We build bars to order for hotels and event venues, each one for a single customer.
We now want to offer a round bar in which a robot arm mixes and pours cocktails in full view of the guests.

1. About 50 stations a year, each started only once it is sold.
2. At least ten 0.7 l bottles, 70 to 90 mm across, hang on the 25 ml spirit measures that we stock. A measure opens when its bar is pushed up 10 mm, with up to 15 N.
3. The arm fills our steel shaker (248 mm tall, 76 mm wide at the foot, 102 mm at its widest), swirls it freely and pours into six or more glasses. Staff remove the shaker without tools.
4. Arm: 3 kg payload including its tool, 580 mm reach to the wrist, every joint at 250°/s or more. Tool face to ISO 9409-1-31.5-4-M5, bearing 115 N downward.
5. Ten signal wires and four 4 mm air lines reach the forearm, for later tools.
6. The station fits a 2.3 m circle under a 2.4 m ceiling, with a counter for standing guests (1.0 to 1.15 m).
7. It passes a 900 mm door in pieces. The arm weighs at most 32 kg, for two people to lift, and the whole station 260 kg.
8. Any spare arm fits any station without fitting work.
9. Guests lean on the counter's edge with 500 N, and on whatever carries the bottles with 300 N at 1.5 m; the measures must still meet the shaker.
10. No panes. The arm stands still while anyone is close. An emergency stop lies within 1 m along the edge from anywhere. Stop functions to PL d.
11. Indoors, with spilt drink; connectors stay dry. The controller, with drives and stop circuit, is bought separately.
12. Build cost up to €35,000 without the controller.

**Design reasoning**

**Working back from the bottles**

1. *The arm goes to the bottles.* A driven carousel could bring each bottle to one filling point, but it adds a turning ring with twelve full bottles, while the arm swings anyway. So twelve bottles hang on a fixed circle of 587 mm radius, at least 12° apart. That is 123 mm between centres, enough for 90 mm bottles, each held by a 5 mm spring.

2. *Reach sets that circle.* The shaker's axis stands 72 + 90 = 162 mm beyond the wrist centre. With a measure fully open, the wrist is 425 mm out and 377 mm above the shoulder, so it needs √(425² + 377²) = 568 mm of the 580. A circle 20 mm larger would need 583 mm and fail.

3. *Six joints.* Five can fill and pour. The roll joint in the forearm adds the free swirl. Links of 270 mm and √(302² + 70²) = 310 mm give the 580 mm reach.

4. *The arm's foot is sunk to 905 mm.* On top of the counter its connectors would stand in spilt drink. Sunk, they lie below the 1,050 mm top. Two plywood half lids press down foam seals that hug the round base, and the arm lifts out through the 340 × 210 mm opening beneath them.

**Keeping the arm's jolts out of the woodwork**

5. *A separate steel stand.* Bolted to 18 mm plywood, the arm would shake glasses and bottles. An emergency stop puts an estimated 800 N m on the foot. A 120 × 120 × 6 mm column has a section modulus of roughly 95,000 mm³, so it sees under 10 MPa. Four M12 floor anchors hold it, at 2 kN pull each, which the slab on site has to bear.

6. *Interchangeable foot.* Four M10 bolts hold the arm. One dowel sits in a round hole and the other in a slot, which accepts ±0.3 mm of spacing error. The stand's seat is milled after welding, so weld distortion doesn't reach the arm.

**What each joint holds**

7. *Strain wave reducers with crossed roller bearings.* A planetary unit of this ratio stacks several stages and needs its own output bearing. The shoulder's strain wave unit takes 34 mm between its adapter and the lower arm. Torques are in N m; the motor's figure is before losses.

| Joint | Holding 3 kg at the shaker's axis | Reducer rated / peak | Motor × ratio | Speed at the motor's 6,000 rpm |
|---|---|---|---|---|
| Swing | 0 | 52 / 113 | 1.27 × 120 = 152 | 300°/s |
| Shoulder | about 61 | 87 / 217 | 152 | 300°/s |
| Elbow | about 26 | 31 / 70 | 0.64 × 100 = 64 | 360°/s |
| Roll | 4.8 | 5.4 / 18 | 0.16 × 100 = 16 | 360°/s |
| Bend | 4.8 | 5 / 11 | 16 | 360°/s |
| Turn | under 2, when pouring | 3.5 / 8.3 | 0.1 × 50 = 5 | 720°/s |

   Shoulder and elbow include estimated link weights. Roll and bend are 29.4 N × 0.162 m.

8. *Motors moved off the joints.* The elbow motor is 95 mm long and the elbow housing 88 mm wide, so the motor sits in the lower arm and drives by belt. In line with the bend axis, an 80 mm motor would stand far outside the 122 mm wrist, so it too drives by belt. The roll motor lies below its axis and drives a hollow reducer through 2:1 gears, which leaves the centre free for wires.

9. *Second bearings.* Thin ball bearings support the far side of shoulder, elbow and bend. A 140 × 156 mm bearing in the base's rim shares the tilting moment with the swing reducer.

10. *Hard rings under the hub screws.* An M6 head pressing with 15 kN on 44 mm² gives 340 MPa, too much for cast aluminium. Rings 4 mm thick spread the load at the first four joints. At the swing hub, friction then carries 6 × 15 kN × 0.15 × 18 mm = 243 N m against a peak of 113.

**Wires through turning joints**

11. *Coils instead of slip rings.* The harness rolls in a loop round the swing axis and coils round nylon spools at shoulder and elbow. The wrist leads twist through the roll joint, and those of the last motor coil round the bend axis. Signal wires and air end on top of the elbow housing.

**A bar that guests lean on**

12. *One-piece uprights.* A post standing in a counter mortise would put 300 N × 0.45 m = 135 N m into an 18 mm tenon. Instead, each upright runs from floor to canopy, slides into a slot in the counter, and is clamped between beech cleats.

13. *Counter.* It overhangs the drum by 400 mm. If only a 400 mm strip carries 500 N, the stress is 500 × 400 / (400 × 18² / 6) = 9.3 MPa. In 18 mm plywood the full disc weighs some 42 kg.

14. *Stopping without panes.* Each of the four uprights carries a stop button, and two opposite ones carry a PL d laser scanner. At full stretch the tool reaches about 830 mm from the centre, inside the counter's 1,040 mm.

**How it is made, for 50 a year**

- Base, swing, lower arm, elbow and wrist: seven A356 sand castings with 1.5° draft, heat treated and milled. The lower arm from solid would start as a 20 kg block; die-casting tools would not pay back.
- Adapters, input housing and cap, trunnion, tilt housing and nose: 6061-T6, turned and milled. The gear case is milled from a block.
- Input shaft, gear and pinion: 42CrMo4. Tool flange: stainless steel.
- Covers of the moving links, spools and cable guides: sintered PA12, without moulds.
- Shaker holder: printed PETG with two rings on the shaker's taper. Steel sleeves take the pull of its flange screws.
- Motor plates, angles, brackets: laser-cut steel. Stand: welded S235.
- Bar: routed plywood. Inside corners that take a square edge are relieved for the cutter. The drum is 4 mm plywood, bent hot.
- Bought: motors with brakes and encoders, reducers, bearings, belts, connectors, scanners, buttons, measures, brackets.

**Assembly and service**

1. Build the swing and shoulder motors with their reducers as bench units.
2. Fit board, battery, connector plate and harness in the open base.
3. Add swing, lower arm with elbow housing, and wrist, leading the harness on through each; close the covers last.
4. On site, anchor deck and stand, and bolt down the arm.
5. Erect drum, ribs, battens and counter; fit seals and lids.
6. Slide in the uprights, with the bottle rings; screw and clamp them. Add stops, canopy and bottles.

The elbow belt comes off once its cover and the input cap are removed and the motor plate is loosened.

**Check against the brief**

- Bottles and glasses: met, 12 in reach and 8 in the front row. Two thumb screws release the shaker.
- Payload: to be tested. Bend holds 4.8 N m plus the weight of its own housing and motor, which uses up its rated 5, so the mean torque of a working cycle and the reducer's life have to be worked out first. Opening a measure adds 15 × 0.162 = 2.4 N m for a moment, within its peak of 11.
- Reach: met, 580 mm. Speed: met, 250°/s or more on every joint. Tool face: met, four M5 on 31.5 mm.
- 115 N at the tool face: met at rest and in short moves, within peak torque. Bend takes 115 × 0.072 = 8.3 of 11 N m, roll 8.3 of 18 with the tool turned sideways, elbow about 56 of 70, shoulder about 114 of 217; their motors' 16, 16, 64 and 152 can hold that. The elbow's peak then leaves only about 2.5 m/s² upward, and bend's about 3, so such moves must be slow. It exceeds the reducers' rated 5, 5.4, 31 and 87, which limit wear in running, so the controller's load limit for longer moves is the 3 kg payload. With 3 kg at the shaker's axis, bend allows only about 12 m/s² upward, so the controller has to be set to limit that load to 10 m/s², which takes 3 × 19.8 × 0.162 = 9.6 of bend's 11 N m.
- Wires and air: met, ten signal wires and four 4 mm hoses. Some wrist leads bend tighter than is usual; their lengths are to be tested, and they are wearing parts.
- Size: met, 2,080 mm across the counter, 2,164 mm high, counter at 1,050 mm. The stop buttons reach 1,023 mm from the centre. A rim at 1,020 mm would leave them 2 to 3 mm proud, where a hip may press one; at 1,040 mm they stand some 17 mm behind it.
- Door: met; the bulkiest piece, half the drum, is 640 mm deep.
- Mass: arm estimated at 25 to 28.5 kg, station at 217 to 232 kg; both to be weighed.
- Spare arm: met by the slotted dowel hole, which takes ±0.3 mm, and by 12 mm holes that leave the M10 bolts 1 mm all round.
- Leaning: counter stress is 9.3 MPa, against some 34 MPa across the grain for birch plywood, which the order must name; its sag is to be tested. On a post, the bottle rings move an estimated 3.5 to 5 mm, against 9.7 mm between spout and shaker mouth; to be tested. Pushed sideways, one post alone would see 300 × 450 / (58 × 18² / 6) = 43 MPa, too much; how far rings and canopy relieve it must be calculated before release, and the post thickened if they don't suffice.
- Stops: met for distance, at most 0.82 m along the edge. PL d has to be calculated for each stop function with the chosen controller, and the depth of the scanner fields from the arm's stopping time; both are then to be tested on site. A guest fetching a glass also stops the arm.
- Spilt drink: the base's connectors lie below the sealed lids; to be tested. The socket and air ports on top of the elbow would catch drips from the measures, so until a tool needs them, a push-on rubber cap closes the socket and four M5 plugs with sealing rings close the ports. The stops' M12 plugs sit outside the drum, 60 and 90 mm above the floor; they and their sockets must be ordered to IP67.
- Cost: not shown; quotes and working hours are still to be added up against the €35,000. Sand castings, sintered covers, laser-cut sheet and routed plywood serve it.
- Also known: the uprights stand within the arm's reach, so its paths must lower or draw in the shaker before crossing them. These are still to be programmed; the model's sample run passes only one upright, with the shaker drawn in.

design.py (build123d, millimetres) builds the pieces and their assembly, and ends with product, the parts list, where each made piece names the folder of its shop programs. Part 1 of 5:

FILE: design.py
"""Robot bartender station: a six-axis arm of 3 kg and 580 mm, with a cocktail shaker, in a round plywood bar."""

import math
from bisect import bisect
from collections import namedtuple
from functools import cache
from itertools import accumulate

from build123d import *


def polar(r, angle):
    return r * math.cos(math.radians(angle)), r * math.sin(math.radians(angle))


def bolt_circle(d, count, start=0):
    return [polar(d / 2, start + 360 * k / count) for k in range(count)]


def corners(u, v, at=(0, 0)):
    return [(at[0] + i * u, at[1] + j * v) for i, j in ((1, 1), (-1, 1), (-1, -1), (1, -1))]


# ---------------------------------------------------------------- axes
SHOULDER_HEIGHT, LOWER_ARM, ELBOW_OFFSET, FOREARM, WRIST_TO_FLANGE = 290, 270, 70, 302, 72
AXES = ("swing", "shoulder", "elbow", "roll", "bend", "turn")
RANGES = ((-165, 165), (-110, 110), (-110, 70), (-160, 160), (-120, 120), (-400, 400))
POSE = (-42, -37, 19, 0, 18, 0)
MOUNT_HEIGHT = 905  # the arm's foot, sunk below the counter
HEADING = -90  # at zero the arm points at the customer

# ---------------------------------------------------------------- skins
# Rows: place along the link, from and to across it, from and to along the joint's axis, fullness.
SHOULDER_R, ELBOW_R, WRIST_R, FOREARM_R = 72, 58, 38, 44
ARM_ROWS = [(0, -SHOULDER_R, SHOULDER_R, -124, 110, 5), (30, -67, 67, -122, 109, 5), (60, -57, 57, -116, 107, 5), (90, -49, 49, -106, 105, 5), (125, -47, 47, -99, 104, 5),
            (170, -48, 48, -98, 103, 5), (220, -54, 54, -102, 103, 5), (LOWER_ARM, -ELBOW_R, ELBOW_R, -106, 103, 5)]
ELBOW_ROWS = [(-56, 8, 26, -14, 14, 2.4), (-54, -2, 38, -26, 26, 2.6), (-48, -14, 53, -35, 35, 3), (-36, -28, 69, -40, 40, 3.5), (-18, -40, 85, -42, 42, 4), (0, -44, 96, -42, 42, 4), (22, -37, 105, -42, 42, 4),
              (45, -15, 111, -42, 42, 3.6), (70, 4, 113, -42, 42, 3.2), (100, 10, 114, -43, 43, 2.7), (125, 20, 114, -44, 44, 2.2), (152, 26, 114, -FOREARM_R, FOREARM_R, 2)]
WRIST_ROWS = [(-156, -FOREARM_R, FOREARM_R, -FOREARM_R, FOREARM_R, 2), (-146, -44, 44, -45, 45, 2.1), (-130, -43, 43, -53, 53, 2.9), (-112, -42, 42, -60, 60, 3.8), (-90, -41, 41, -61, 61, 4.5),
              (-45, -39, 39, -61, 61, 4.5), (0, -WRIST_R, WRIST_R, -61, 61, 4.5)]
COVER_WALL, CAST_WALL = 2.5, 5
SEAM, LEAD, EDGE_BREAK = 0.4, 0.5, 0.4  # gap at a cover's end; lead-in chamfer of every seat; chamfer of a cut rim
CLEAR = {2.5: 2.9, 3: 3.4, 4: 4.5, 5: 5.5, 6: 6.6, 8: 9, 10: 12, 12: 14}  # clearance holes
WASHERS = {3: (3.2, 7, 0.5), 4: (4.3, 9, 0.8), 5: (5.3, 10, 1), 10: (10.5, 20, 2)}  # ISO 7089
NUTS = {4: (7, 3.2)}  # ISO 4032
PITCH = {3: 0.5, 4: 0.7, 5: 0.8, 6: 1, 8: 1.25, 10: 1.5}
WELL_D, WELL_FLOOR = 6.5, 4  # the covers' screws sit in wells
ARM_COVER_HOLE = 3.8  # for M3, with room for the shrinkage of the two long sintered covers
SLIP, WIDE_SLIP = 0.02, 0.12  # play of a small and of a large pilot in its seat, taken off the pilot
FLOAT = 0.4  # a reducer's own bearing locates each link, so the sliding ring of its second bearing stands this far off its shoulder
NOTCH_D, NOTCH_LENGTH, MARK_WIDTH, MARK_DEPTH = 4, 6, 2, 0.5  # zero marks, in line across each joint at zero; the turn counters are set by them

# ---------------------------------------------------------------- drives
Motor = namedtuple("Motor", "watts torque side length flange pilot pcd screw shaft reach brake cap flat grams")
MOTOR_400 = Motor(400, 1.27, 60, 110, 6, 50, 70, 4, 14, 25, 30, 22, 14, 1650)
MOTOR_200 = Motor(200, 0.64, 60, 95, 6, 50, 70, 4, 14, 25, 30, 22, 14, 1250)
MOTOR_50 = Motor(50, 0.16, 40, 80, 5, 30, 46, 3, 8, 20, 24, 16, 6, 530)
MOTOR_30 = Motor(30, 0.1, 40, 70, 5, 30, 46, 3, 8, 20, 24, 16, 6, 450)
MOTOR_CORNER, SHAFT_FLAT, SHAFT_SHOULDER, SOCKET_SPREAD = 5, 0.5, 3, 7
Key = namedtuple("Key", "side length shaft_depth hub_depth screw thread washer")
KEYS = {14: Key(5, 16, 3, 2.3, 5, 12.5, (5.3, 20, 1.5)), 8: Key(2, 8, 1.2, 1, 4, 8.5, (4.3, 12, 1))}  # by shaft, on axes 1 to 3: key DIN 6885 A, and the end screw that holds the hub
MOTOR_KEY_AT, HUB_PROUD = 14, 0.5  # a hub stands proud of its shaft, so that the end screw clamps it
QUARTERS = (0, 90)  # each hub of the wrist's drives has two set screws, on two flats
CAP_HOLES = [(-8, -7), (-8, 7)]  # M3 in each encoder cap, for a cable bracket
Reducer = namedtuple("Reducer", "size od flange body length pcd screw count out out_pcd out_screw out_count out_depth pilot spigot wave cup grams")
SIZE_25 = Reducer(25, 107, 10, 86, 34, 96, 5, 10, 63, 42, 8, 8, 14, 67, 4, 60, 18, 1500)
SIZE_20 = Reducer(20, 93, 10, 72, 28, 82, 5, 8, 52, 36, 6, 6, 11, 56, 5, 49, 15, 980)
SIZE_17 = Reducer(17, 79, 8, 63, 29, 71, 4, 8, 44, 28, 5, 6, 10, 48, 5, 41, 15, 680)
SIZE_14 = Reducer(14, 74, 7, 54, 19, 64, 3, 8, 45, 34, 3, 8, 4.5, 54, 26, 18, 0, 700)  # hollow shaft; it has no dowels: its eight screws, at 1.7 N m, hold three times the peak torque
SIZE_11 = Reducer(11, 52, 6, 38, 20, 45, 3, 4, 24, 13, 3, 4, 8, 31, 3, 22, 10, 190)
CLOSED_11 = SIZE_11._replace(out_count=6)  # the unit of axis 5, with its own input shaft and six threads in its output
HUB_DOWELS = {SIZE_25: (6, 12, 52), SIZE_20: (6, 12, 36), SIZE_17: (5, 10, 32), SIZE_11: (3, 8, 16), CLOSED_11: (3, 8, 18)}  # two in each output: diameter, length, circle; they stand out by their diameter
DOWEL_SLOT, DOWEL_PLAY = 0.6, 0.06  # a slotted dowel hole: its centres, and its width over the dowel
HUB_RINGS, HUB_RING_T = {SIZE_25: (24, 60), SIZE_20: (21, 49.5), SIZE_17: (14, 39.5), SIZE_14: (22, 41.5)}, 4  # hard rings under the hub screws keep the castings below 130 MPa
HOLLOW_BORE, HOLLOW_END, HOLLOW_END_D, HOLLOW_END_PCD = 14, 32.5, 27, 20.5
ADAPTER_T, CORD, GLAND_DEPTH, GLAND_WIDTH = 16, 1.5, 1.2, 2.1  # motor adapter and its O-ring
ADAPTER_THREAD = 10.5  # the motor's threads are blind, clear of the gland
MOTOR_WINDOW, WINDOW_R, DRIVE_RECESS = 62, 6.5, 4
Belt = namedtuple("Belt", "name pitch teeth width land depth back hub rim")
BELT_3, BELT_5 = Belt("HTD 3M", 3, 125, 9, 0.38, 1.15, 0.8, 10.5, 32), Belt("GT2", 2, 120, 6, 0.25, 0.75, 0.4, 7.5, 23)
PULLEY_TEETH, PULLEY_HUBS, PULLEY_SCREWS_AT = 30, {14: 25, 8: 15}, -7.5
CENTRES_3, CENTRES_5 = (b.pitch * (b.teeth - PULLEY_TEETH) / 2 for b in (BELT_3, BELT_5))
Bearing = namedtuple("Bearing", "bore od width shaft seat")  # one ring is pressed on the bench, and stays tight at 60 C; the other slides
SWING_BEARING, SHOULDER_BEARING, ELBOW_BEARING = Bearing(140, 156, 8, 140.02, 156.03), Bearing(100, 116, 8, 99.96, 115.95), Bearing(60, 75, 7, 59.97, 74.97)
INPUT_BEARING, LINER_BEARING, TILT_BEARING = Bearing(8, 19, 6, 7.99, 18.99), Bearing(12, 21, 5, 11.97, 20.99), Bearing(25, 32, 4, 24.98, 31.98)

# ---------------------------------------------------------------- spools
# The wires coil round axes 2, 3 and 5 like clock springs. Angles run from z toward x, and heights along y.
SPOOL_R, SPOOL_WALL, SPOOL_PLAY, TIE_WIDTH = 20, 2, 0.2, 5  # a moving hose needs 20 mm of inner radius, a screened cable 19
CAP_GUARD_R, SPOOL_2_SEAT, SPOOL_2_END, SPOOL_2_FOOT = 29.5, -70, -119, 3  # it starts as a guard round motor 2's encoder, which it doesn't touch
SPOOL_2_TIE, SPOOL_2_FLANGE, SPOOL_2_WINDOW, SPOOL_2_SCREWS = 106, (-35, 116), ((-135, -45), -84), [(39.5, -12), (39.5, 12)]
SPOOL_3_SPAN, SPOOL_3_FLANGE, SPOOL_3_TIE, SPOOL_3_WINDOW, SPOOL_3_SCREWS = (-33, -97), (60, 4.5), 10, ((-160, -5), -69), bolt_circle(51, 3, 10)
SPOOL_3_SCREW_SEAT = -55.5
SPOOL_5_SPAN, SPOOL_5_FLANGE, SPOOL_5_TIE, SPOOL_5_WINDOW = (-21.5, -56), (49, -46.5, -47.5), 60, (-60, 50)
SPOOL_5_STEM, SPOOL_5_BORE, SPOOL_5_DOOR, SPOOL_5_PIN_WELL, SPOOL_5_PIN = 20, 16.6, ((150, 280), -27), 3.9, (-24, 7.5)  # the set screw's height, and the radius of its tip

# ---------------------------------------------------------------- base; below the counter
FOOT, FOOT_T, FOOT_R, FOOT_SEAT, SPOT_FACE = 180, 14, 14, 12, 21
FOOT_HOLES, FOOT_DOWELS = corners(75, 75), [(60, -81), (60, 81)]
FOOT_DOWEL_D, FOOT_DOWEL_DEPTH = 6, 9  # one dowel places the foot, the other clocks it in a slot
POT_TOP, POT_R, POT_BORE_R, DRAFT = 170, (87, 84), (72.5, 75.5), 1.5  # radii at foot and top
SWING_RACE_AT = POT_TOP - 0.5 - SWING_BEARING.width
PEDESTAL_R, PEDESTAL_SEAT, PEDESTAL_TOP, BOLT_WELL, BOLT_WELL_TOP = (36, 34), 62, 63.5, 50, 51
BOX_REAR, BOX_FRONT, BOX_HALF, BOX_ROOM, BOX_TOP = -190, -77, 64, 47, 120
BOX_SCREWS = [(y, z) for y in (-55.5, 55.5) for z in (16, 60, 104)]
LID_SCREWS = corners(38, 55.5, (-132, 0))
STOP_RIB, STOP_RADIUS = (-107, 18, 7), 96  # the rib's rear, half width and corner radius at the foot
RIB_MARK = (STOP_RIB[0], 0), (-POT_R[0], 0)
# The stop of axis 1: a lug of the swing plate meets a polyurethane buffer on the rib's post, half a degree past the range. At 13 kN both castings stay under 120 MPa.
SWING_LUG, SWING_LUG_HALF, STOP_POST, STOP_POST_HALF = (86.5, 105), 4.5, (85, 101), 4.7  # radii and half angles
OVERRUN, SWING_BUFFER_T, SWING_BUFFER_BACK = 0.5, 12, 5
STOP_LEDGE = POT_TOP - SWING_BUFFER_T
PASSAGE, PASSAGE_D, PASSAGE_END = (-34, 28), 24, -52
PANEL_T, PANEL_HALF, LID_T, DRIP_EDGE = 4, 61, 1.5, 4
FOAM_T, FOAM_GAP, FOAM_HUG = 3, 2, 0.8  # closed-cell seals: free and squeezed thickness, and how far they press on the pot
WEEP_D, WEEP_HOLES = 5, [(y, FOOT_T + 2) for y in (-30, 30)]
POWER_AT, POWER_CUTOUT, POWER_HOLES = (0, 92), (64, 34), (41.5, 16)  # heavy-duty housing, size 10 B
SIGNAL_AT, USER_AT, AIR_AT = (30, 54), (6, 54), corners(7, 7, (-26, 54))
SOCKET_THREAD, UNION_THREAD, FITTING_REACH, LOCK_NUT_T = 12, 8, 16, 4  # both threads are of 1 mm pitch
BOARD_AT, BOARD_SIZE, BOARD_T, STANDOFF = (-156, 0), (60, 88), 1.6, 8
BOARD_HOLES = corners(25, 39)
BATTERY_AT, BATTERY_EARS, EARTH_AT = (-116, 10), [(0, -30.5), (0, 30.5)], (-94, 37)
EARTH_SEAT, EARTH_WASHER = 14, (4.3, 8, 1.5)  # a serrated washer on a bare spot face
CELL_D, CELL_LENGTH, CLIP_FLOOR = 15, 51, 2  # size AA, in its sleeve
GUIDE_R, GUIDE_TOP, GUIDE_SCREWS = 50, 100, bolt_circle(88, 3)
POT_LINER_T, POT_LINER_PLAY, POT_LINER_TOP, POT_LINER_DOOR = 1.2, 0.6, 158, (-168, 118, 44)  # door: from this angle, so far round, so high
BRACKET_T, BRACKET_FOOT, BRACKET_HIGH, BRACKET_SPAN, BRACKET_LEG, TIE_AT = 1.5, 12, 15, (-12, 26), 12, 19  # the upright leg is short, so that no loop rubs on it
BRACKET_HOLES, TIE_SLOT = CAP_HOLES, (8, 3, 8.5)  # slot: length, width, height of its middle
BASE_TIE, BASE_BRACKET = (-105, -26), Rot(0, 0, -72) * Pos(51, -7, FOOT_T)

# ---------------------------------------------------------------- swing, from axis 2
PLATE_R, PLATE_UNDER, PLATE_TOP, PLATE_SPIGOT, SPIGOT_H = 90, -119, -109, 128, 2.5
DRIVE_1_SEAT = PEDESTAL_SEAT - SHOULDER_HEIGHT + SIZE_20.length + ADAPTER_T
CUP_R, CUP_BORE_R, CUP_FLOOR, NOSE_R = (50, 52), (43, 45), DRIVE_1_SEAT + 16, 13
CABLE_WINDOW, CABLE_WINDOW_FLOOR = ((-20, 36), (-54, -22), 9), -164
CUP_FLAT, CUP_FLAT_SPAN, JOURNAL_END = 50, (-150, -132), SWING_RACE_AT - SHOULDER_HEIGHT
SWING_BRACKET = Plane((CUP_FLAT, 0, -146), x_dir=(0, 0, -1), z_dir=(1, 0, 0)).location
PLATE_SCREWS, PLATE_SCREW_SEAT, PLATE_SCREW_WELL = corners(*polar(82, 9)) + corners(*polar(82, 19)), -98, 10  # reached from above, past the barrel
PLATE_DOWEL = [(0, 80)]
NECK_ROWS = [(-116, -PLATE_R, PLATE_R, -PLATE_R, PLATE_R, 2), (-99, -PLATE_R, PLATE_R, -PLATE_R, PLATE_R, 2), (-93, -87, 87, -85, 85, 2), (-89, -77, 77, -69, 69, 2.1),
             (-83, -65, 65, -56, 56, 2.4), (-72, -60, 60, -52, 52, 2.8), (-50, -59, 59, -52, 52, 3), (-24, -58, 58, -52, 52, 3)]  # waisted, so that the lower arm has its whole range
BARREL_R, BARREL_HALF, BARREL_ROOM_R, NECK_ROOM_R, SWING_WALL = 70, 62, 63, 60, 7
OUTPUT_2 = 72  # the face of reducer 2, from the middle of the arm
DRIVE_2_SEAT = OUTPUT_2 - SIZE_25.length - ADAPTER_T
BULKHEAD_2, SHOULDER_BORE, SHOULDER_FLAT = DRIVE_2_SEAT - 10, 92, 35
DAMPER_D, DAMPER_H, DAMPER_STUD, DAMPER_PAD, SHOULDER_DAMPERS = 16, 10, 8, -93, [(-79, 0), (79, 0)]

# ---------------------------------------------------------------- lower arm, from axis 2; points are (z, x)
SHOULDER_GAP, ELBOW_GAP, DRIVE_SEAM, CABLE_SEAM, BRIDGE_TOP = 64, 46, 80, -74, 202
SLANT = Rot(0, 45, 0)  # the long covers lie so in the printer
SCOOP_R, SCOOP_SLOPE, SCOOP_BELOW = 55, 60, 21  # the forearm folds into this, with room for the stroke of its buffer
ROUNDELS = [(0, 100, 2.5), (LOWER_ARM, 76, 4.5)]  # raised discs on the covers: place, diameter, height
COVER_FIELD, FIELD_DEPTH = ((70, 188), (-27, 27), 5), 1  # a sunk field between them
MOTOR_3_AT, MOTOR_3_SEAT, OUTPUT_3, BELT_3_AT = LOWER_ARM - CENTRES_3, 68, 34, 87.5
REDUCER_3_SEAT = OUTPUT_3 + SIZE_17.length - SIZE_17.flange
TENSION = 5  # the motor plates slide so far in their slots
MOTOR_3_PLATE, MOTOR_3_SCREWS = (95, 64, 4), corners(39.5, 25)
MOTOR_3_BAY, BELT_BAY, REDUCER_BAY_D = ((77, 179), (-35, 35), 7), ((165, 245), (-24, 24), 7), 86
ARM_ROOM, ARM_ROOM_RIB, ARM_BELLY = ((94, 161), (-33, 33), 6), ((82, 184), (-16, 16), 6), ((-26, 49), (85, 192), 10)
ARM_PLATE_SCREWS = corners(40.5, 25, (MOTOR_3_AT, 0))
ARM_NOTCHES = [(0, 2.5 - SHOULDER_R), (LOWER_ARM, 1.5 - ELBOW_R)]
CHANNEL, CHANNEL_FLOOR, MOTOR_3_HATCH = ((76, 276), (-32, 32), 9), -55, ((100, 156), (-1, 31), 9)  # motor 3 is plugged through the hatch
COIL_ROOM_R, CHANNEL_FLARE = 47, 170  # the channel widens from here to the room of the elbow's coil
SHELF, SHELF_TOP = ((94, 134), (-40, -11), 3), -65  # it lifts the hold between the two coils, so that the harness clears the channel's end
ARM_BRACKET = Plane((-12, SHELF_TOP, 106), x_dir=(1, 0, 0), z_dir=(0, -1, 0)).location
DRIVE_COVER_SCREWS = [(z, way * x) for z, x in ((-41, 41), (62, 36), (205, 37)) for way in (-1, 1)] + [(LOWER_ARM + 48, 0)]
CABLE_COVER_SCREWS = [(z, way * x) for z, x in ((-46, 45), (66, 47), (190, 41)) for way in (-1, 1)] + [(LOWER_ARM + 51, 0)]
# The stop of axis 3: a lug of the lower arm runs in a groove of the elbow housing, between two polyurethane buffers
ELBOW_LUG, ELBOW_LUG_SPAN, STOP_GROOVE, GROOVE_FLOOR = (36.5, 47.5), (100, 124), (35.5, 48.5), 35  # radii, and angles from z toward x
ELBOW_LUG_END, ELBOW_BUFFER, ELBOW_BUFFER_ARC, ELBOW_BUFFER_T = GROOVE_FLOOR + 1, (37, 47), 27, 8
ELBOW_BUFFERS_AT = [lug - limit + way * (OVERRUN + ELBOW_BUFFER_ARC / 2) for lug, limit, way in zip(ELBOW_LUG_SPAN, RANGES[2][::-1], (-1, 1))]
INPUT_FLANGE, INPUT_HUB, INPUT_PILOT, INPUT_LIP_D = 8, (56, 15), (38, 17.5), 16  # from the reducer's flange; diameter and end
INPUT_SEATS, CAP_END, CAP_SLOT, CAP_SCREWS, CAP_SCREW_SEAT = (7, 31), 38.5, 33, [polar(23.5, a) for a in (75, 180, 285)], 34  # a bearing on each side of the pulley
INPUT_SHAFT, INPUT_COLLAR, COLLAR_D, INPUT_KEYS, SPACERS = (-10.5, 36.5), (13, 19), 10.5, (-1.5, 24.5), (3.5, 1)
END_PLAY = 0.2  # the outer bearing slides in the cap, and stands so far off its lip

# ---------------------------------------------------------------- elbow, from axis 3
ELBOW_BARREL_R, ELBOW_HALF, ELBOW_FRONT, ELBOW_HUB, ELBOW_BORE = 52, 44, 149, 26, 42
ELBOW_COVER = Plane((polar(42, 135)[0], 0, polar(42, 135)[1]), x_dir=(1, 0, 1), z_dir=(-1, 0, 1))
ELBOW_COVER_SCREWS = [(-2, -34), (-2, 34), (62, -35), (62, 35)]
ELBOW_COVER_BLUNT = 27  # the cover's share of the barrel ends here, while it is still 1 mm thick
ELBOW_NOTCH, ROLL_NOTCH = [(0, 1 - ELBOW_BARREL_R)], [(0, FOREARM_R)]
BULKHEAD_4, REDUCER_4_SEAT, MOTOR_4_SEAT = 123, 133, 82
SERVICE_PAD, SERVICE_AT, SERVICE_TOP = (21, 28), (68, 0), 116
SERVICE_AIR = corners(6, 15, SERVICE_AT)
MODULE, GEAR_TEETH, PINION_TEETH, GEAR_WIDTH, BACKLASH, PINION_HUB = 1, 36, 18, 8, 0.05, (15, 9.5)
MOTOR_4_AT = ELBOW_OFFSET - MODULE * (GEAR_TEETH + PINION_TEETH) / 2
GEAR_RECESS, GEAR_BORE = 2, 14
GEAR_AT = REDUCER_4_SEAT - HOLLOW_END + GEAR_RECESS - GEAR_WIDTH
CASE_SIDE, CASE_R, LOBE_SIDE, LOBE_END, CASE_FLOOR, CASE_ROOM, PINION_ROOM = 60, 12, 42, 107, 88, 45, 104
LINER_BORE, LINER_LENGTH, LINER_HEAD, LINER_FLAT, LINER_SCREWS = 10, 79, (29, 3), -6.6, [polar(10.5, a) for a in (20, 160)]  # the flat clears motor 4

# ---------------------------------------------------------------- wrist, from axis 5
OUTPUT_4 = REDUCER_4_SEAT + SIZE_14.length - FOREARM
WRIST_REAR, WRIST_HUB, WRIST_SEAM, WRIST_STEP = OUTPUT_4 - 2, OUTPUT_4 + 8, 46, -122
FORK_HALF, FORK_ROOT, FORK_R, ROOT_WALL, ACCESS_D, WRIST_BORE = 32, -59, 10.5, 6, 42, 19
LINER_RACE_AT = OUTPUT_4 + 2
MOTOR_5_SEAT, OUTPUT_5, BELT_5_AT = 37, 27, 52
REDUCER_5_SEAT = OUTPUT_5 + CLOSED_11.length - CLOSED_11.flange
MOTOR_5_PLATE, MOTOR_5_SCREWS = (44, 62, 3), [(0, -27), (0, 27)]
MOTOR_5_BAY, MOTOR_5_WINDOW, PLUG_WINDOW = ((-32, 32), (-117, -63), 6), ((-22, 22), (-114, -67), 6), ((-27, 27), (-117, -67), 8)
WRIST_COVER_SCREWS, WRIST_ROUNDEL = corners(30.5, 13, (0, -42)), (0, 44, 4.5)
TRUNNION_D, TRUNNION_BORE, TRUNNION_FLANGE, TRUNNION_SCREWS = 33, 21, (49, 3), bolt_circle(41, 3, 90)
CHEEK_POCKET, CHEEK_FLOOR = (52, -75), -40  # width and rear centre: the fixed wires lie in it, under the loop of axis 5
WRIST_EARTH, CHEEK_TIES, BEND_NOTCH = (2, -41), [(-16, -46), (12, -45)], [(0, WRIST_R - 0.5)]
TILT_R, TILT_HALF, TILT_REAR, TILT_COVER_END = 34, 31, -23, -49
NOSE_SCREWS, NOSE_DOWELS, NOSE_DOWEL_D, NOSE_DOWEL_DEPTH = corners(11, 27), [(0, -29), (0, 29)], 3, 5
MOTOR_6_SEAT, REDUCER_6_SEAT, TILT_ROOM, TILT_HUB, TILT_HUB_D = 30, 42, ((-25, 21), (-21, 21), 5.5), 23.5, 20
TILT_SLOT_END = 3  # up to here the room is wider than the motor, for its wires
TILT_DOME, TILT_TAB, TILT_COVER_SCREW = 20, (14, 11, 2), -17  # each half of the cover has a tab: width, length, thickness
NOSE_MARK = (MOTOR_6_SEAT + 3, REDUCER_6_SEAT + 2)  # axes 5 and 6 are both read against it
FLANGE_D, FLANGE_PCD, FLANGE_RECESS, FLANGE_PIN, FLANGE_T = 40, 31.5, (20, 6), 5, 11.5  # ISO 9409-1-31.5-4-M5
FLANGE_SCREWS, FLANGE_DOWEL, FLANGE_NOTCH = bolt_circle(FLANGE_PCD, 4, 45), bolt_circle(FLANGE_PCD, 1, 90), bolt_circle(FLANGE_D + 1, 1)

# ---------------------------------------------------------------- shaker and its holder, from the flange
SHAKER_AT, SHAKER_FOOT, SHAKER_RIM, SHAKER_TOP, SHAKER_R, SHAKER_SHOULDER = 90, -124, 50, 124, (38, 51), 8  # the rim lies inside the upper ring
HOLDER_R, HOLDER_RINGS, HOLDER_BACK, HOLDER_HALF = 66, ((-44, -17), (42, 72)), 17, 40
HOLDER_SLEEVE, NUT_SEAT = (5.3, 8, HOLDER_BACK), 59  # steel sleeves take the flange screws' pull; the lock screws' nuts bear outward on their pockets' floors
HOLDER_RELIEF = (35, 30)  # radius and angle of the cone that clears the wrist at full bend
RING_MIDDLES = [sum(ring) / 2 for ring in HOLDER_RINGS]
THUMB_D, THUMB_LENGTH, THUMB_TIP, THUMB_HEAD, THUMB_COLLAR = 4, 25, 1.6, (16, 3.5), (8, 6)  # DIN 464

# ---------------------------------------------------------------- bar
PLY, BAR_TURN, ROUTER_R, TENON, GLUE = 18, 4.5, 4.5, 36, 0.4
COUNTER_TOP, COUNTER_R = 1050, 1040  # the rim stands out past the stop buttons, so that no hip presses one
SERVICE_OPENING, LEDGE, COUNTER_LID_T = ((-235, 105), (-105, 105)), 30, 9  # from the arm's foot, which lifts out through it
COUNTER_LEVEL, COUNTER_LID_HOLES = COUNTER_TOP - MOUNT_HEIGHT, [(120, 25), (65, 120), (-150, 120), (-250, 25)]
COUNTER_LID_SCREWS = [(x, way * y) for way in (1, -1) for x, y in COUNTER_LID_HOLES]
BATTEN, BATTEN_SPAN, BATTEN_PLAY = (70, 36), (140, 950), 0.3  # under each seam of the counter
BATTEN_SCREWS = [(r, PLY) for r in (175, 480, 720, 915)]
CANOPY_AT, CANOPY_R, CANOPY_SCREW_R = 2146, (510, 950), (640, 815)
POST, LEG, INNER_POST, RAIL_TIP = (866, 924), (698, 758), (530, 588), 490  # radii of an upright's bars
RUNG, RAILS, TOP_RAIL, ARCH_CENTRE = (1339, 1386), ((1675, 1722), (1781, 1829)), 2095, (352, 1355)
RING_R, RING_AT = (472, 540), (1690, 1796)
RING_SCREW_R, CANOPY_SCREWS = (RAIL_TIP + RING_R[1]) / 2, [polar(r, a) for a in (45, 135) for r in CANOPY_SCREW_R]  # the bar knocks down: its tenons are dry
RING_SCREW_SEAT, LONG_SCREW = RAILS[1][1], 45  # the upper ring is screwed, and the bottle brackets tie the lower one to it
CLEAT, CLEAT_SPAN, CLEAT_SCREWS, CROSS_SCREWS = 36, (645, 990), (675, 817.5, 960), (735, 900)  # a pair clamps each upright under the counter
CROSS_SCREW, CROSS_PILOT = (5, 80), 3.5
UPRIGHTS = [BAR_TURN - 45 + 90 * k for k in range(4)]
DRUM_R, DRUM_T, RIB_R, FRAME_RAILS = 640, 4, 556, (80, 985)
DRUM_SCREWS, RIB_SCREWS = (120, 520, 920), [polar(596, a) for a in (10, 63, 117, 170)]
BUCKET_CIRCLE, BUCKET_HOLE, BUCKET_ASIDE = 887, 158, 11
BOTTLE_CIRCLE, BOTTLE_STEP, OUTLET_AT, CORK_AT, STRAP_AT, BOTTLE_R = 587, 12, 1680, 1795, 1895, 40
MEASURE_R, SPOUT_R, CRADLE, BARB = 21, 7, (101, 107), 0.4
SADDLE_R, SADDLE_H, SPRING_D, SPRING_WIRE, PEG_D, PEG_AT = 45, 6, 5, 0.8, 3, -16  # the spring pulls bottles of 70 to 90 mm into the saddle
PUSH_BAR, PUSH_BAR_HALF, STROKE = (6, 9), 30, 10  # above the outlet; the stroke opens the valve
GLASS_CIRCLE, GLASS_STEP, FACET_DEPTH = 530, 10, 1.4
POURING = ((125, 1300, 0, 0.5), (125, 1250, 80, 0.3), (92, 1265, 122, 0.4), (14, 1290, 165, 0.4))  # the shaker's place beside the glass, height, tip and seconds: its lip stays over the glass
STAND_FOOT, STAND_FOOT_T, COLUMN, COLUMN_WALL, STAND_TOP, STAND_TOP_T = 440, 20, 120, 6, ((-200, 110), (-110, 110), 15), 20
STAND_SEAT, STAND_SEAT_DEPTH, STAND_RIM_HOLES = FOOT + 4, 2, corners(130, 101, (-45, 0))  # the arm's seat is milled after welding, with the top steadied by screws in its rims
GUSSET, GUSSET_NOSE, GUSSET_T = (145, 260), 15, 10
ANCHOR, STAND_ANCHORS, DECK_ANCHORS = 12, bolt_circle(360, 4, 45), [polar(480, a) for a in (20, 160)]  # stand and bar each bolt to four M12 anchors of the site's floor, 2 kN pull each
COLUMN_LENGTH = MOUNT_HEIGHT - STAND_TOP_T - STAND_FOOT_T
PILOT, PILOT_DEPTH, HATCH = 2.8, 28, (50, (120, 880))  # for 4 mm wood screws; the hatch's angle and heights
FRONT = BAR_TURN - 90
BOTTLES = [FRONT - 90 + BOTTLE_STEP * k for k in (1, 2, 3)] + [FRONT + BOTTLE_STEP * k for k in range(-3, 4)] + [FRONT + 90 - BOTTLE_STEP * k for k in (3, 2)]
GLASSES = [polar(GLASS_CIRCLE, FRONT + GLASS_STEP * (k - 3.5)) for k in range(8)] + [polar(GLASS_CIRCLE + 60, BAR_TURN + GLASS_STEP * k) for k in (-1, 0.5, 2, 3)]
JARS = [polar(735, -141), polar(600, -139)]

# ---------------------------------------------------------------- stop buttons and scanners, under the counter
BUTTON_HEIGHT, SCANNER_HEIGHT, SCANNER_POSTS = 850, 300, (0, 2)  # a button on every upright, a scanner on every other
ANGLE_T, ANGLE_HALF, ANGLE_WEB, ANGLE_LEG = 3, 40, -43, 62  # the angle that carries either, from the middle of its face
ANGLE_SCREWS, ANGLE_FACE = [(-28, -20), (0, -50), (28, -20)], POST[1] + 2 * ANGLE_T
BUTTON_BOX, BUTTON_SEAM, BUTTON_LID, BUTTON_WALL, BUTTON_SCREWS = 68, 27, 53, 2.5, corners(20, 27)[::2]
BUTTON_COLLAR, BUTTON_HEAD, BUTTON_STEM, BUTTON_TOP, BUTTON_TRAVEL, BUTTON_GLAND = (29.5, 11), (40, 19), 18, 92, 5, 24
SCANNER_BOX, SCANNER_BASE, SCANNER_HEAD, SCANNER_SCREWS = 80, 50, 45, [(-25, 0), (25, 0)]
STOP_CABLE_D, DRUM_PORT_D, DRUM_SOCKET_ASIDE, DRUM_SOCKET_HEIGHTS = 5, 12.5, 2.5, (60, 90)  # the sockets' angle from their upright, and the heights of a button's and a scanner's
POST_TIES, RAIL_TIE = [(POST[0] + 12, z) for z in (680, 420, 160)], (800, FRAME_RAILS[0] - 12)  # holes for cable ties


# ================================================================ features
ALONG_X = Plane.YZ  # points are (y, z)
ALONG_Y = Plane((0, 0, 0), x_dir=(0, 0, 1), z_dir=(0, 1, 0))  # points are (z, x)
ALONG_Z = Plane.XY
UPWARD = Plane((0, 0, 0), x_dir=(0, 0, 1), z_dir=(1, 0, 0))  # rows run up, and part at x = 0
FLIP = Rot(180, 0, 0)
CUT = Mode.SUBTRACT


def rod(plane, d, start, end, points=((0, 0),), mode=Mode.ADD):
    """Round bosses along the plane's normal."""
    with Locations(*[plane.location * Pos(u, v, (start + end) / 2) for u, v in points]):
        Cylinder(d / 2, abs(end - start), mode=mode)


def bore(plane, d, mouth, floor, points=((0, 0),), lead=0):
    """Holes along the plane's normal, with a lead-in chamfer at the mouth."""
    rod(plane, d, mouth, floor, points, CUT)
    if lead:
        with Locations(*[plane.location * Pos(u, v, mouth) * (FLIP if floor < mouth else Pos()) for u, v in points]):
            Cone(d / 2 + lead, d / 2 - lead, 2 * lead, align=(Align.CENTER, Align.CENTER, Align.MIN), mode=CUT)


def pad(plane, outline, start, end, taper=0, mode=Mode.ADD):
    """An outline extruded along the plane's normal; taper narrows it toward the end."""
    face = (plane.offset(start) * outline).face()
    extrude(face, amount=abs(end - start), dir=plane.z_dir * math.copysign(1, end - start), taper=taper, mode=mode)


def block(x, y, z, mode=Mode.ADD):
    with Locations((sum(x) / 2, sum(y) / 2, sum(z) / 2)):
        Box(abs(x[1] - x[0]), abs(y[1] - y[0]), abs(z[1] - z[0]), mode=mode)


def outline(points):
    """A closed outline through (u, v) or (u, v, corner radius)."""
    with BuildSketch() as sketch:
        with BuildLine():
            Polyline(*[p[:2] for p in points], close=True)
        make_face()
        for u, v, radius in (p for p in points if len(p) == 3):
            fillet(sketch.vertices().sort_by_distance((u, v, 0))[0], radius)
    return sketch.sketch


def rounded_box(u, v, radius):
    return outline([(u[0], v[0], radius), (u[1], v[0], radius), (u[1], v[1], radius), (u[0], v[1], radius)])


def square(side, radius, at=(0, 0)):
    return rounded_box((at[0] - side / 2, at[0] + side / 2), (at[1] - side / 2, at[1] + side / 2), radius)


def sector(radii, angles, corner=0):
    """A piece of a ring."""
    with BuildSketch(mode=Mode.PRIVATE) as shape:
        with BuildLine():
            for r in radii:
                CenterArc((0, 0), r, angles[0], angles[1] - angles[0])
            for angle in angles:
                Line(*(polar(r, angle) for r in radii))
        make_face()
        if corner:
            fillet(shape.vertices(), corner)
    return shape.sketch


def turned(profile, plane=ALONG_Z, mode=Mode.ADD):
    """A profile of (radius, height) revolved about the plane's normal."""
    revolve((plane.location * (Plane.XZ * outline(profile))).face(), Axis(plane.origin, plane.z_dir), mode=mode)


def slot(plane, width, a, b, start, end, mode=CUT):
    """A slot with round ends about two points."""
    with BuildSketch(mode=Mode.PRIVATE) as shape:
        SlotCenterPoint(((a[0] + b[0]) / 2, (a[1] + b[1]) / 2), b, width)
    pad(plane, shape.sketch, start, end, mode=mode)


def key_ends(shaft, z):
    half = (KEYS[shaft].length - KEYS[shaft].side) / 2
    return (0, z - half), (0, z + half)


def shaft_keyway(shaft, z):
    slot(ALONG_X, KEYS[shaft].side, *key_ends(shaft, z), shaft / 2 - KEYS[shaft].shaft_depth, shaft)


def hub_bore(shaft, screws_at=None):
    """A hub's bore along z, with a keyway, or with the threads of two set screws at this height."""
    bore(ALONG_Z, shaft + SLIP, -30, 30)
    if screws_at is None:
        block((0, shaft / 2 + KEYS[shaft].hub_depth), (-KEYS[shaft].side / 2, KEYS[shaft].side / 2), (-30, 30), CUT)
    else:
        for angle in QUARTERS:
            bore(radial(angle, screws_at), 3, 0, 20)


def shaft_flats(shaft, span):
    for angle in QUARTERS:
        pad(radial(angle), outline(corners(shaft, (span[1] - span[0]) / 2, (0, sum(span) / 2))), shaft / 2 - SHAFT_FLAT, shaft, mode=CUT)


def radial(angle, z=0):
    """A plane whose normal points away from the z axis."""
    return Plane((0, 0, z), x_dir=(*polar(1, angle + 90), 0), z_dir=(*polar(1, angle), 0))


def section(x, y0, y1, z0, z1, n, slope):
    """A link's outline at x; n: 2 an ellipse, 6 nearly square. Both halves lean in from z = 0 by the draft."""
    y, half, edges = (y0 + y1) / 2, (y1 - y0) / 2, []
    for high in (z1, z0):
        lean = min(slope * abs(high), 0.6 * half)
        turns = [math.pi * (k / 120 - math.sin(k * math.pi / 30) / (4 * math.pi)) for k in range(121)]
        rise = [abs(math.sin(t)) ** (2 / n) if 0 < k < 120 else 0 for k, t in enumerate(turns)]
        fine = [Vector(x, y + (half - lean * r) * math.copysign(abs(math.cos(t)) ** (2 / n), math.cos(t)), high * r) for t, r in zip(turns, rise)]
        run = [0, *accumulate((b - a).length for a, b in zip(fine, fine[1:]))]
        spots = [(bisect(run, s := run[-1] * k / 12) - 1, s) for k in range(1, 12)]
        points = [fine[0], *(fine[i] + (fine[i + 1] - fine[i]) * ((s - run[i]) / (run[i + 1] - run[i])) for i, s in spots), fine[-1]]
        ways = [Vector(0, -lean, way * high).normalized() * (run[-1] / 12) for way in (1, -1)]
        edges.append(Edge.make_spline(points, ways, parameters=list(range(13)), scale=False))
    return Wire(edges)


def even(rows, count):
    """Rows at even steps, on curves that pass through the given ones and never overshoot them."""
    steps = [math.hypot(b[0] - a[0], max(abs(v - u) for u, v in zip(a[1:5], b[1:5]))) for a, b in zip(rows, rows[1:])]
    rates = [[(v - u) / h for u, v in zip(a, b)] for a, b, h in zip(rows, rows[1:], steps)]
    slopes = [rates[0], *([2 * p * q / (p + q) if p * q > 0 else 0 for p, q in zip(a, b)] for a, b in zip(rates, rates[1:])), rates[-1]]
    out = []
    for i in range(count):
        s, k = i * sum(steps) / (count - 1), 0
        while k < len(steps) - 1 and s > steps[k]:
            s, k = s - steps[k], k + 1
        t, h = s / steps[k], steps[k]
        out.append([(1 + 2 * t) * (1 - t) ** 2 * a + t * (1 - t) ** 2 * h * p + t * t * (3 - 2 * t) * b + t * t * (t - 1) * h * q for a, b, p, q in zip(rows[k], rows[k + 1], slopes[k], slopes[k + 1])])
    return out


def knuckle(row, way):
    """Rows that close a link round the joint's axis at this row, with the row's own crown."""
    x, _, r, z0, z1, n = row
    ends = [polar(1, angle) for angle in (72, 54, 38, 24, 14, 7)]
    return [(x + way * r * c, -r * s, r * s, z0 * (1 - c**n) ** (1 / n), z1 * (1 - c**n) ** (1 / n), n - (n - 2.6) * c) for c, s in ends][::way]


def inset(rows, wall):
    """The rows of the room behind a wall."""
    near = [(rows[max(k - 1, 0)], rows[min(k + 1, len(rows) - 1)]) for k in range(len(rows))]
    return [(r[0], *(r[i] + wall * math.hypot(1, (b[i] - a[i]) / (b[0] - a[0])) * (1 if i % 2 else -1) for i in range(1, 5)), r[5]) for r, (a, b) in zip(rows, near)]


def lofted(rows, plane, count, draft=1.5):
    rows = even(rows, count)
    near = [(rows[max(k - 1, 0)], rows[min(k + 1, count - 1)]) for k in range(count)]
    steep = [min(math.hypot(1, max(abs(b[1] - a[1]), abs(b[2] - a[2])) / (b[0] - a[0])), 4) for a, b in near]
    return Solid.make_loft([plane * section(*r, math.tan(math.radians(draft)) * s) for r, s in zip(rows, steep)])


@cache
def arm_skin(wall=0):
    rows = inset(ARM_ROWS, wall)
    return lofted(knuckle(rows[0], -1) + rows + knuckle(rows[-1], 1), ALONG_Y, 40)


@cache
def elbow_skin(wall=0):
    tail = [(r[0] + wall * k, r[1] + wall * (1.3 - k), r[2] - wall * (1.3 - k), r[3] + wall * (1.3 - k), r[4] - wall * (1.3 - k), r[5]) for r, k in zip(ELBOW_ROWS, (1, 0.9, 0.6))]
    return lofted(tail + inset(ELBOW_ROWS, wall)[3:], Plane.XZ, 26)


@cache
def wrist_skin(wall=0):
    rows = inset(WRIST_ROWS, wall)
    return lofted(rows + knuckle(rows[-1], 1), Plane.XZ, 28)


def link_frames(pose):
    """The frames of base, swing, lower arm, elbow, wrist, tilt and flange."""
    steps = [Pos(0, 0, MOUNT_HEIGHT) * Rot(0, 0, HEADING), Pos(0, 0, SHOULDER_HEIGHT) * Rot(0, 0, pose[0]), Rot(0, pose[1], 0), Pos(0, 0, LOWER_ARM) * Rot(0, pose[2], 0),
             Pos(FOREARM, 0, ELBOW_OFFSET) * Rot(pose[3], 0, 0), Rot(0, pose[4], 0), Pos(WRIST_TO_FLANGE, 0, 0) * Rot(pose[5], 0, 0)]
    return list(accumulate(steps, lambda a, b: a * b))


BASE, SWING, ARM, ELBOW, WRIST, TILT, HAND = link_frames(POSE)


# ================================================================ standard parts and bought units
@cache
def make_screw(name):
    """The face that bears on the work lies at z = 0; the shank points down."""
    kind, size = name.split()
    d, length = map(float, size.lstrip("M").split("x"))
    head, key = {3: (5.5, 2.5), 4: (7, 3), 5: (8.5, 4), 4.2: (8, 3), 6: (10, 5), 8: (13, 6), 10: (16, 8)}[d]
    shank = [(0, -length), (0.38 * d, -length), (d / 2, 0.12 * d - length), (d / 2, 0)]
    profile = {"ISO4762": shank + [(head / 2, 0), (head / 2, 0.9 * d), (0.45 * head, d), (0, d)],
               "ISO7380": shank + [(0.95 * d, 0), (0.95 * d, 0.08 * d), (0.86 * d, 0.22 * d), (0.42 * d, 0.55 * d), (0, 0.55 * d)],
               "ISO4026": shank + [(0, 0)],
               "TAPPING": [(0, -length), (0.4, -length), (d / 2, 0.8 * d - length), (d / 2, 0), (head / 2, 0), (head / 2, 2), (0.33 * head, 3.5), (0, 3.5)],
               "WOOD": [(0, -length), (0.15, -length), (d / 2, 1.2 * d - length), (d / 2, -d / 2), (d, 0), (0, 0)]}[kind]
    with BuildPart() as screw:
        turned(profile)
        with BuildSketch(Plane.XY.offset(profile[-1][1])):
            RegularPolygon(key / 2 if kind == "ISO4762" else d / 4, 6, major_radius=False)
        extrude(amount=-0.45 * d, mode=CUT)
    return screw.part


@cache
def make_ring(inside, outside, height):
    """Washers and spacers."""
    with BuildPart() as ring:
        rod(ALONG_Z, outside, 0, height)
        bore(ALONG_Z, inside, 0, height)
    return ring.part


@cache
def make_nut(d):
    with BuildPart() as nut:
        hexagon(NUTS[d][0], 0, NUTS[d][1])
        bore(ALONG_Z, d, 0, NUTS[d][1])
    return nut.part


@cache
def make_key(shaft):
    """It lies on z = 0, along x."""
    with BuildPart() as key:
        slot(ALONG_Z, KEYS[shaft].side, *(end[::-1] for end in key_ends(shaft, 0)), 0, KEYS[shaft].side, Mode.ADD)
    return key.part


@cache
def make_dowel(d, length):
    with BuildPart() as pin:
        rod(ALONG_Z, d, 0, length)
        chamfer(pin.edges().filter_by(GeomType.CIRCLE), 0.4)
    return pin.part


@cache
def make_o_ring(inside):
    with BuildPart() as ring:
        Torus((inside + CORD) / 2, CORD / 2)
    return ring.part


@cache
def make_bearing_ring(sizes, outer):
    d, big, width = sizes[:3]
    split, balls = (d + (big - d) * share for share in (0.4, 0.7))
    with BuildPart() as ring:
        rod(ALONG_Z, big if outer else split, 0, width)
        bore(ALONG_Z, split + 0.1 if outer else d, 0, width)
        chamfer(ring.edges().filter_by(GeomType.CIRCLE), 0.2)
        if outer:
            bore(ALONG_Z, balls + 0.1, width / 4 - SLIP, 3 * width / 4 + SLIP)
        else:
            turned([(split / 2, width / 4), (balls / 2, width / 4), (balls / 2, 3 * width / 4), (split / 2, 3 * width / 4)])
    return ring.part


def motor_body(m, start, end):
    pad(ALONG_Z, square(m.side, MOTOR_CORNER), start, end)
    bore(ALONG_Z, m.side * 0.3 + 6, start, end, corners(m.side / 2, m.side / 2))  # room for the flange screws and their key


@cache
def make_stator(m):
    """The mounting face lies at z = 0, and the shaft points up."""
    end = m.cap + m.brake - m.length
    with BuildPart() as stator:
        motor_body(m, end, -m.flange)
        pad(ALONG_Z, square(m.side, MOTOR_CORNER), -m.flange, 0)
        rod(ALONG_Z, m.pilot - SLIP, 0, 2.5)
        bore(ALONG_Z, CLEAR[m.screw], 0, -m.flange, bolt_circle(m.pcd, 4, 45))
        bore(ALONG_Z, m.side / 2 + 1, end, -m.flange)
        bore(ALONG_Z, m.shaft + 3.1, 2.5, end)
    return stator.part


@cache
def make_brake(m):
    with BuildPart() as brake:
        motor_body(m, m.cap - m.length, m.cap + m.brake - m.length)
        bore(ALONG_Z, m.shaft + 0.1, 0, -m.length)
    return brake.part


@cache
def make_encoder(m):
    """The cap carries the power socket (Micro-Fit 2 x 3) and the encoder socket (JST GH 6) in its flat."""
    middle = m.cap / 2 - m.length
    with BuildPart() as cap:
        rod(ALONG_Z, m.side - 6, -m.length, m.cap - m.length)
        fillet(cap.edges().sort_by(Axis.Z)[0], 1.5)
        block((m.flat, m.side), (-m.side, m.side), (-m.length, 0), CUT)
        block((m.flat - 6.2, m.flat), (-SOCKET_SPREAD - 5.2, 5.2 - SOCKET_SPREAD), (middle - 3.7, middle + 3.7), CUT)
        block((m.flat - 3.2, m.flat), (SOCKET_SPREAD - 4.6, SOCKET_SPREAD + 4.6), (middle - 2.3, middle + 2.3), CUT)
        bore(ALONG_Z, 3, -m.length, 7 - m.length, CAP_HOLES)
    return cap.part


@cache
def make_rotor(m):
    with BuildPart() as rotor:
        rod(ALONG_Z, m.shaft, m.cap - m.length + 0.5, m.reach)
        chamfer(rotor.edges().sort_by(Axis.Z)[-1], 0.4)
        rod(ALONG_Z, m.side / 2, m.cap + m.brake - m.length + 0.5, -m.flange - 0.5)
        rod(ALONG_Z, m.shaft + 3, -m.flange - 0.5, SHAFT_SHOULDER)
        if m.side == 60:
            shaft_keyway(m.shaft, MOTOR_KEY_AT)
            bore(ALONG_Z, KEYS[m.shaft].screw, m.reach, m.reach - KEYS[m.shaft].thread)
        else:
            shaft_flats(m.shaft, (SHAFT_SHOULDER + 0.5, m.reach))
    return rotor.part


def flange_holes(r):
    return drive_holes(r) + unit_holes(r) if r in (SIZE_20, SIZE_25) else bolt_circle(r.pcd, r.count)


def drive_holes(r):
    """Through reducer and adapter into the link."""
    return bolt_circle(r.pcd, r.count, 180 / r.count)


def unit_holes(r):
    """Two more keep reducer and adapter together as a service unit."""
    return bolt_circle(r.pcd, 2)


def output_holes(r):
    return bolt_circle(r.out_pcd, r.out_count)


def output_dowels(r):
    return bolt_circle(HUB_DOWELS[r][2], 2, 540 / r.out_count)

def dowel_slot(d, at, pivot=(0, 0)):
    """Width and centres of the slot for a dowel that only clocks a piece; it points at the pilot or dowel that centres it"""
    half = DOWEL_SLOT / 2 / math.dist(at, pivot)
    return d + DOWEL_PLAY, *(tuple(a + way * half * (a - p) for a, p in zip(at, pivot)) for way in (-1, 1))


def hub_slots(r):
    return [dowel_slot(HUB_DOWELS[r][0], at) for at in output_dowels(r)]


def hub_holes(plane, r, start, end):
    """Through a link's hub: the screws and dowels of a reducer's output."""
    bore(plane, CLEAR[r.out_screw], start, end, output_holes(r))
    for sizes in hub_slots(r):
        slot(plane, *sizes, start, end)


@cache
def make_reducer_housing(r, closed=False):
    """Circular spline and the outer ring of the crossed roller bearing; the flange's input face lies at z = 0."""
    with BuildPart() as housing:
        rod(ALONG_Z, r.body - SLIP, 0, r.length - (3 if r is SIZE_14 else 2))
        if not closed:
            rod(ALONG_Z, r.pilot - SLIP, -r.spigot, 0)
        rod(ALONG_Z, r.od - SLIP, 0, r.flange)
        chamfer([housing.edges().filter_by(GeomType.CIRCLE).sort_by(Axis.Z)[k] for k in (0, -1)], LEAD)
        bore(ALONG_Z, r.out + 0.1, r.length, 3 if closed or r is SIZE_14 else -r.spigot)
        bore(ALONG_Z, 8.1 if closed else r.wave + 0.1, r.length, -r.spigot)
        bore(ALONG_Z, CLEAR[r.screw], 0, r.flange, flange_holes(r))
    return housing.part


@cache
def make_flexspline(r, closed=False):
    """The flexspline's cup with the output hub, which is the crossed roller bearing's inner ring."""
    with BuildPart() as output:
        rod(ALONG_Z, r.out - SLIP, 3.2 if closed or r is SIZE_14 else 1 - r.spigot, r.length)
        chamfer(output.edges().sort_by(Axis.Z)[-1], 0.3)
        bore(ALONG_Z, r.wave + 0.2, -r.spigot, r.cup or r.length)
        bore(ALONG_Z, r.out_screw, r.length, r.length - r.out_depth, output_holes(r))
        if r in HUB_DOWELS:
            d, length, _ = HUB_DOWELS[r]
            bore(ALONG_Z, d, r.length, r.length + d - length, output_dowels(r))
    return output.part


Wave = namedtuple("Wave", "bore hub span disc screws_at", defaults=[None])  # the hub sits on the shoulder of its shaft
DIRECT_HUB = (SHAFT_SHOULDER - ADAPTER_T, MOTOR_400.reach + HUB_PROUD - ADAPTER_T)
WAVES = {SIZE_25: Wave(14, 25, DIRECT_HUB, (-3, 8)), SIZE_20: Wave(14, 25, DIRECT_HUB, (-4, 6)), SIZE_17: Wave(8, 19, (-3.5, HUB_PROUD - INPUT_SHAFT[0]), (-3.5, 5)),
         SIZE_11: Wave(8, 15, (MOTOR_6_SEAT + SHAFT_SHOULDER - REDUCER_6_SEAT, 4), (-2, 4), -5.5)}


@cache
def make_wave_generator(r):
    w = WAVES[r]
    with BuildPart() as wave:
        rod(ALONG_Z, r.wave, *w.disc)
        rod(ALONG_Z, w.hub, *w.span)
        hub_bore(w.bore, w.screws_at)
    return wave.part


def make_wave_shaft():
    """Reducer 5 comes with its input shaft in bearings."""
    with BuildPart() as wave:
        rod(ALONG_Z, 8, -15, 4)
        rod(ALONG_Z, CLOSED_11.wave, 3.3, CLOSED_11.cup - 0.3)
        shaft_flats(8, (-15, -8))
    return wave.part


def make_hollow_shaft():
    with BuildPart() as shaft:
        rod(ALONG_Z, SIZE_14.wave, -HOLLOW_END, SIZE_14.length + 1)
        rod(ALONG_Z, HOLLOW_END_D - SLIP, -HOLLOW_END, -SIZE_14.spigot - 0.3)
        bore(ALONG_Z, HOLLOW_BORE, -HOLLOW_END, SIZE_14.length + 1)
        bore(ALONG_Z, 3, -HOLLOW_END, SIZE_14.out_depth - HOLLOW_END, bolt_circle(HOLLOW_END_PCD, 6))
    return shaft.part


def belt_radius(belt):
    return PULLEY_TEETH * belt.pitch / (2 * math.pi)


@cache
def make_pulley(belt, shaft, flanged):
    """The belt's middle lies at z = 0, the hub below. Only the motor's pulley has flanges, so that the belt slides on from the side."""
    half, tip = belt.width / 2 + (0.5 if flanged else 1), belt_radius(belt) - belt.land
    with BuildPart() as pulley:
        with BuildSketch(Plane.XY.offset(-half)):
            Circle(tip)
            with PolarLocations(tip, PULLEY_TEETH):
                SlotOverall(2 * belt.depth + 0.2, 0.64 * belt.pitch, mode=CUT)
        extrude(amount=2 * half)
        if flanged:
            for way in (-1, 1):
                rod(ALONG_Z, belt.rim, way * half, way * (half + 1))
            rod(ALONG_Z, PULLEY_HUBS[shaft], -half - 1 - belt.hub, -half - 1)
        elif belt is BELT_5:
            rod(ALONG_Z, PULLEY_HUBS[shaft], PULLEY_SCREWS_AT - 3, -half)
        hub_bore(shaft, PULLEY_SCREWS_AT if belt is BELT_5 else None)
    return pulley.part


def make_belt(belt, centres):
    land = belt_radius(belt) - belt.land
    with BuildPart() as loop:
        with BuildSketch(Plane.XY.offset(-belt.width / 2)):
            with Locations((centres / 2, 0)):
                SlotCenterToCenter(centres, 2 * (belt_radius(belt) + belt.back))
                SlotCenterToCenter(centres, 2 * land + 0.04, mode=CUT)
                with GridLocations(belt.pitch, 2 * land - belt.depth + 0.1, int(centres / belt.pitch) - 5, 2):
                    Rectangle(belt.pitch / 2, belt.depth + 0.1)
        extrude(amount=belt.width)
    return loop.part


@cache
def make_damper():
    with BuildPart() as damper:
        rod(ALONG_Z, DAMPER_D, 0, DAMPER_H)
        fillet(damper.edges().sort_by(Axis.Z)[-1], 2)
        rod(ALONG_Z, 4, -DAMPER_STUD, 0)
    return damper.part


def hexagon(across, start, end, mode=Mode.ADD, plane=ALONG_Z):
    pad(plane, outline(bolt_circle(across / math.cos(math.pi / 6), 6, 30)), start, end, mode=mode)


@cache
def make_air_union():
    with BuildPart() as union:
        rod(ALONG_Z, UNION_THREAD, -FITTING_REACH, 14)
        hexagon(10, 0, 5)
        rod(ALONG_Z, 9.5, 14, 15.5)  # release collar
        bore(ALONG_Z, 4, 15.5, 5)
        bore(ALONG_Z, 4, -FITTING_REACH, 10 - FITTING_REACH)
        bore(ALONG_Z, 2.5, 5, -FITTING_REACH)
    return union.part


@cache
def make_air_port():
    """Nearly flush: a push-in end inside, an M5 port outside. It is pushed on its hose above the pad, then screwed home by its hexagon socket."""
    with BuildPart() as port:
        rod(ALONG_Z, UNION_THREAD, -FITTING_REACH, 0)
        rod(ALONG_Z, 10, 0, 2.5)
        bore(ALONG_Z, 5, 2.5, -3.5)
        bore(ALONG_Z, 4, -FITTING_REACH, 10 - FITTING_REACH)
        hexagon(3, 0, -FITTING_REACH, CUT)
    return port.part


@cache
def make_port_plug():
    """Closes an air port until a tool needs it"""
    with BuildPart() as plug:
        rod(ALONG_Z, 5, -5, 0)
        rod(ALONG_Z, 8, 0, 3)
        hexagon(2.5, 3, 1, CUT)
    return plug.part


@cache
def make_socket_cap():
    """Pushed over the mouth of the elbow's socket, down to its hexagon"""
    with BuildPart() as cap:
        rod(ALONG_Z, SOCKET_THREAD + 3, 4, 15)
        bore(ALONG_Z, SOCKET_THREAD, 4, 13)
    return cap.part


@cache
def make_lock_nut(d):
    """The thin nut that a panel socket or a bulkhead union is sold with."""
    with BuildPart() as nut:
        hexagon(1.25 * d, 0, LOCK_NUT_T)
        bore(ALONG_Z, d, 0, LOCK_NUT_T)
    return nut.part


@cache
def make_round_socket():
    """M12 panel socket, IEC 61076-2-101."""
    with BuildPart() as socket:
        rod(ALONG_Z, SOCKET_THREAD, 3 - FITTING_REACH, 13)
        hexagon(15, 0, 4)
        bore(ALONG_Z, 8.4, 13, 5)
    return socket.part


@cache
def make_drum_socket():
    """M12 feed-through, IEC 61076-2-101: the controller's cable is plugged to its inner end."""
    with BuildPart() as socket:
        add(make_round_socket())
        rod(ALONG_Z, SOCKET_THREAD, -24, 0)
        bore(ALONG_Z, 8.4, -24, -16)
    return socket.part


def make_power_socket():
    with BuildPart() as socket:
        pad(ALONG_Z, rounded_box((-46.5, 46.5), (-21.5, 21.5), 4), 0, 4)
        pad(ALONG_Z, rounded_box((-36.5, 36.5), (-21.5, 21.5), 5), 4, 28)
        pad(ALONG_Z, rounded_box((-33, 33), (-18, 18), 3), 16, 28, mode=CUT)
        pad(ALONG_Z, rounded_box((-31, 31), (-16, 16), 3), -10, 24)
        bore(ALONG_Z, 2, 24, 16, [(7 * i - 21, 5 * j - 12.5) for i in range(7) for j in range(6)])
        rod(ALONG_X, 6, -40, 40, [(0, 20)])  # pins for the hood's lever
        bore(ALONG_Z, CLEAR[4], 0, 4, corners(*POWER_HOLES))
    return socket.part


@cache
def make_standoff():
    with BuildPart() as standoff:
        hexagon(5.5, 0, STANDOFF)
        rod(ALONG_Z, 3, -6, 0)
        bore(ALONG_Z, 3, STANDOFF, 1.5)
    return standoff.part


def make_battery():
    with BuildPart() as pack:
        rod(ALONG_Y, CELL_D, -CELL_LENGTH / 2, CELL_LENGTH / 2, [(CLIP_FLOOR + CELL_D / 2, 0)])
        fillet(pack.edges().filter_by(GeomType.CIRCLE), 0.5)
    return pack.part


def make_battery_clip():
    """Two pairs of jaws hold the pack between two end walls."""
    axis, end = [(CLIP_FLOOR + CELL_D / 2, 0)], CELL_LENGTH / 2 + 0.5
    with BuildPart() as clip:
        pad(ALONG_Z, rounded_box((-5, 5), (-34, 34), 3), 0, CLIP_FLOOR)
        for way in (-1, 1):
            rod(ALONG_Y, CELL_D + 2.4, way * 5, way * 14, axis)
        bore(ALONG_Y, CELL_D, -end, end, axis)
        block((BARB - CELL_D / 2, CELL_D / 2 - BARB), (-end, end), (axis[0][0], 2 * CELL_D), CUT)
        for way in (-1, 1):
            block((-5, 5), (way * end, way * (end + 1.5)), (0, axis[0][0]))
        bore(ALONG_Z, CLEAR[3], 0, CLIP_FLOOR, BATTERY_EARS)
    return clip.part


@cache
def make_tie_mount():
    """A screwed nylon saddle; the cable runs along y over its bridge."""
    with BuildPart() as mount:
        pad(ALONG_Z, rounded_box((-4, 13), (-4.5, 4.5), 2), 0, 1.5)
        block((5, 11), (-4.5, 4.5), (1.5, 4.5))
        block((5, 11), (-2, 2), (1.5, 3), CUT)
        bore(ALONG_Z, CLEAR[3], 0, 1.5)
    return mount.part
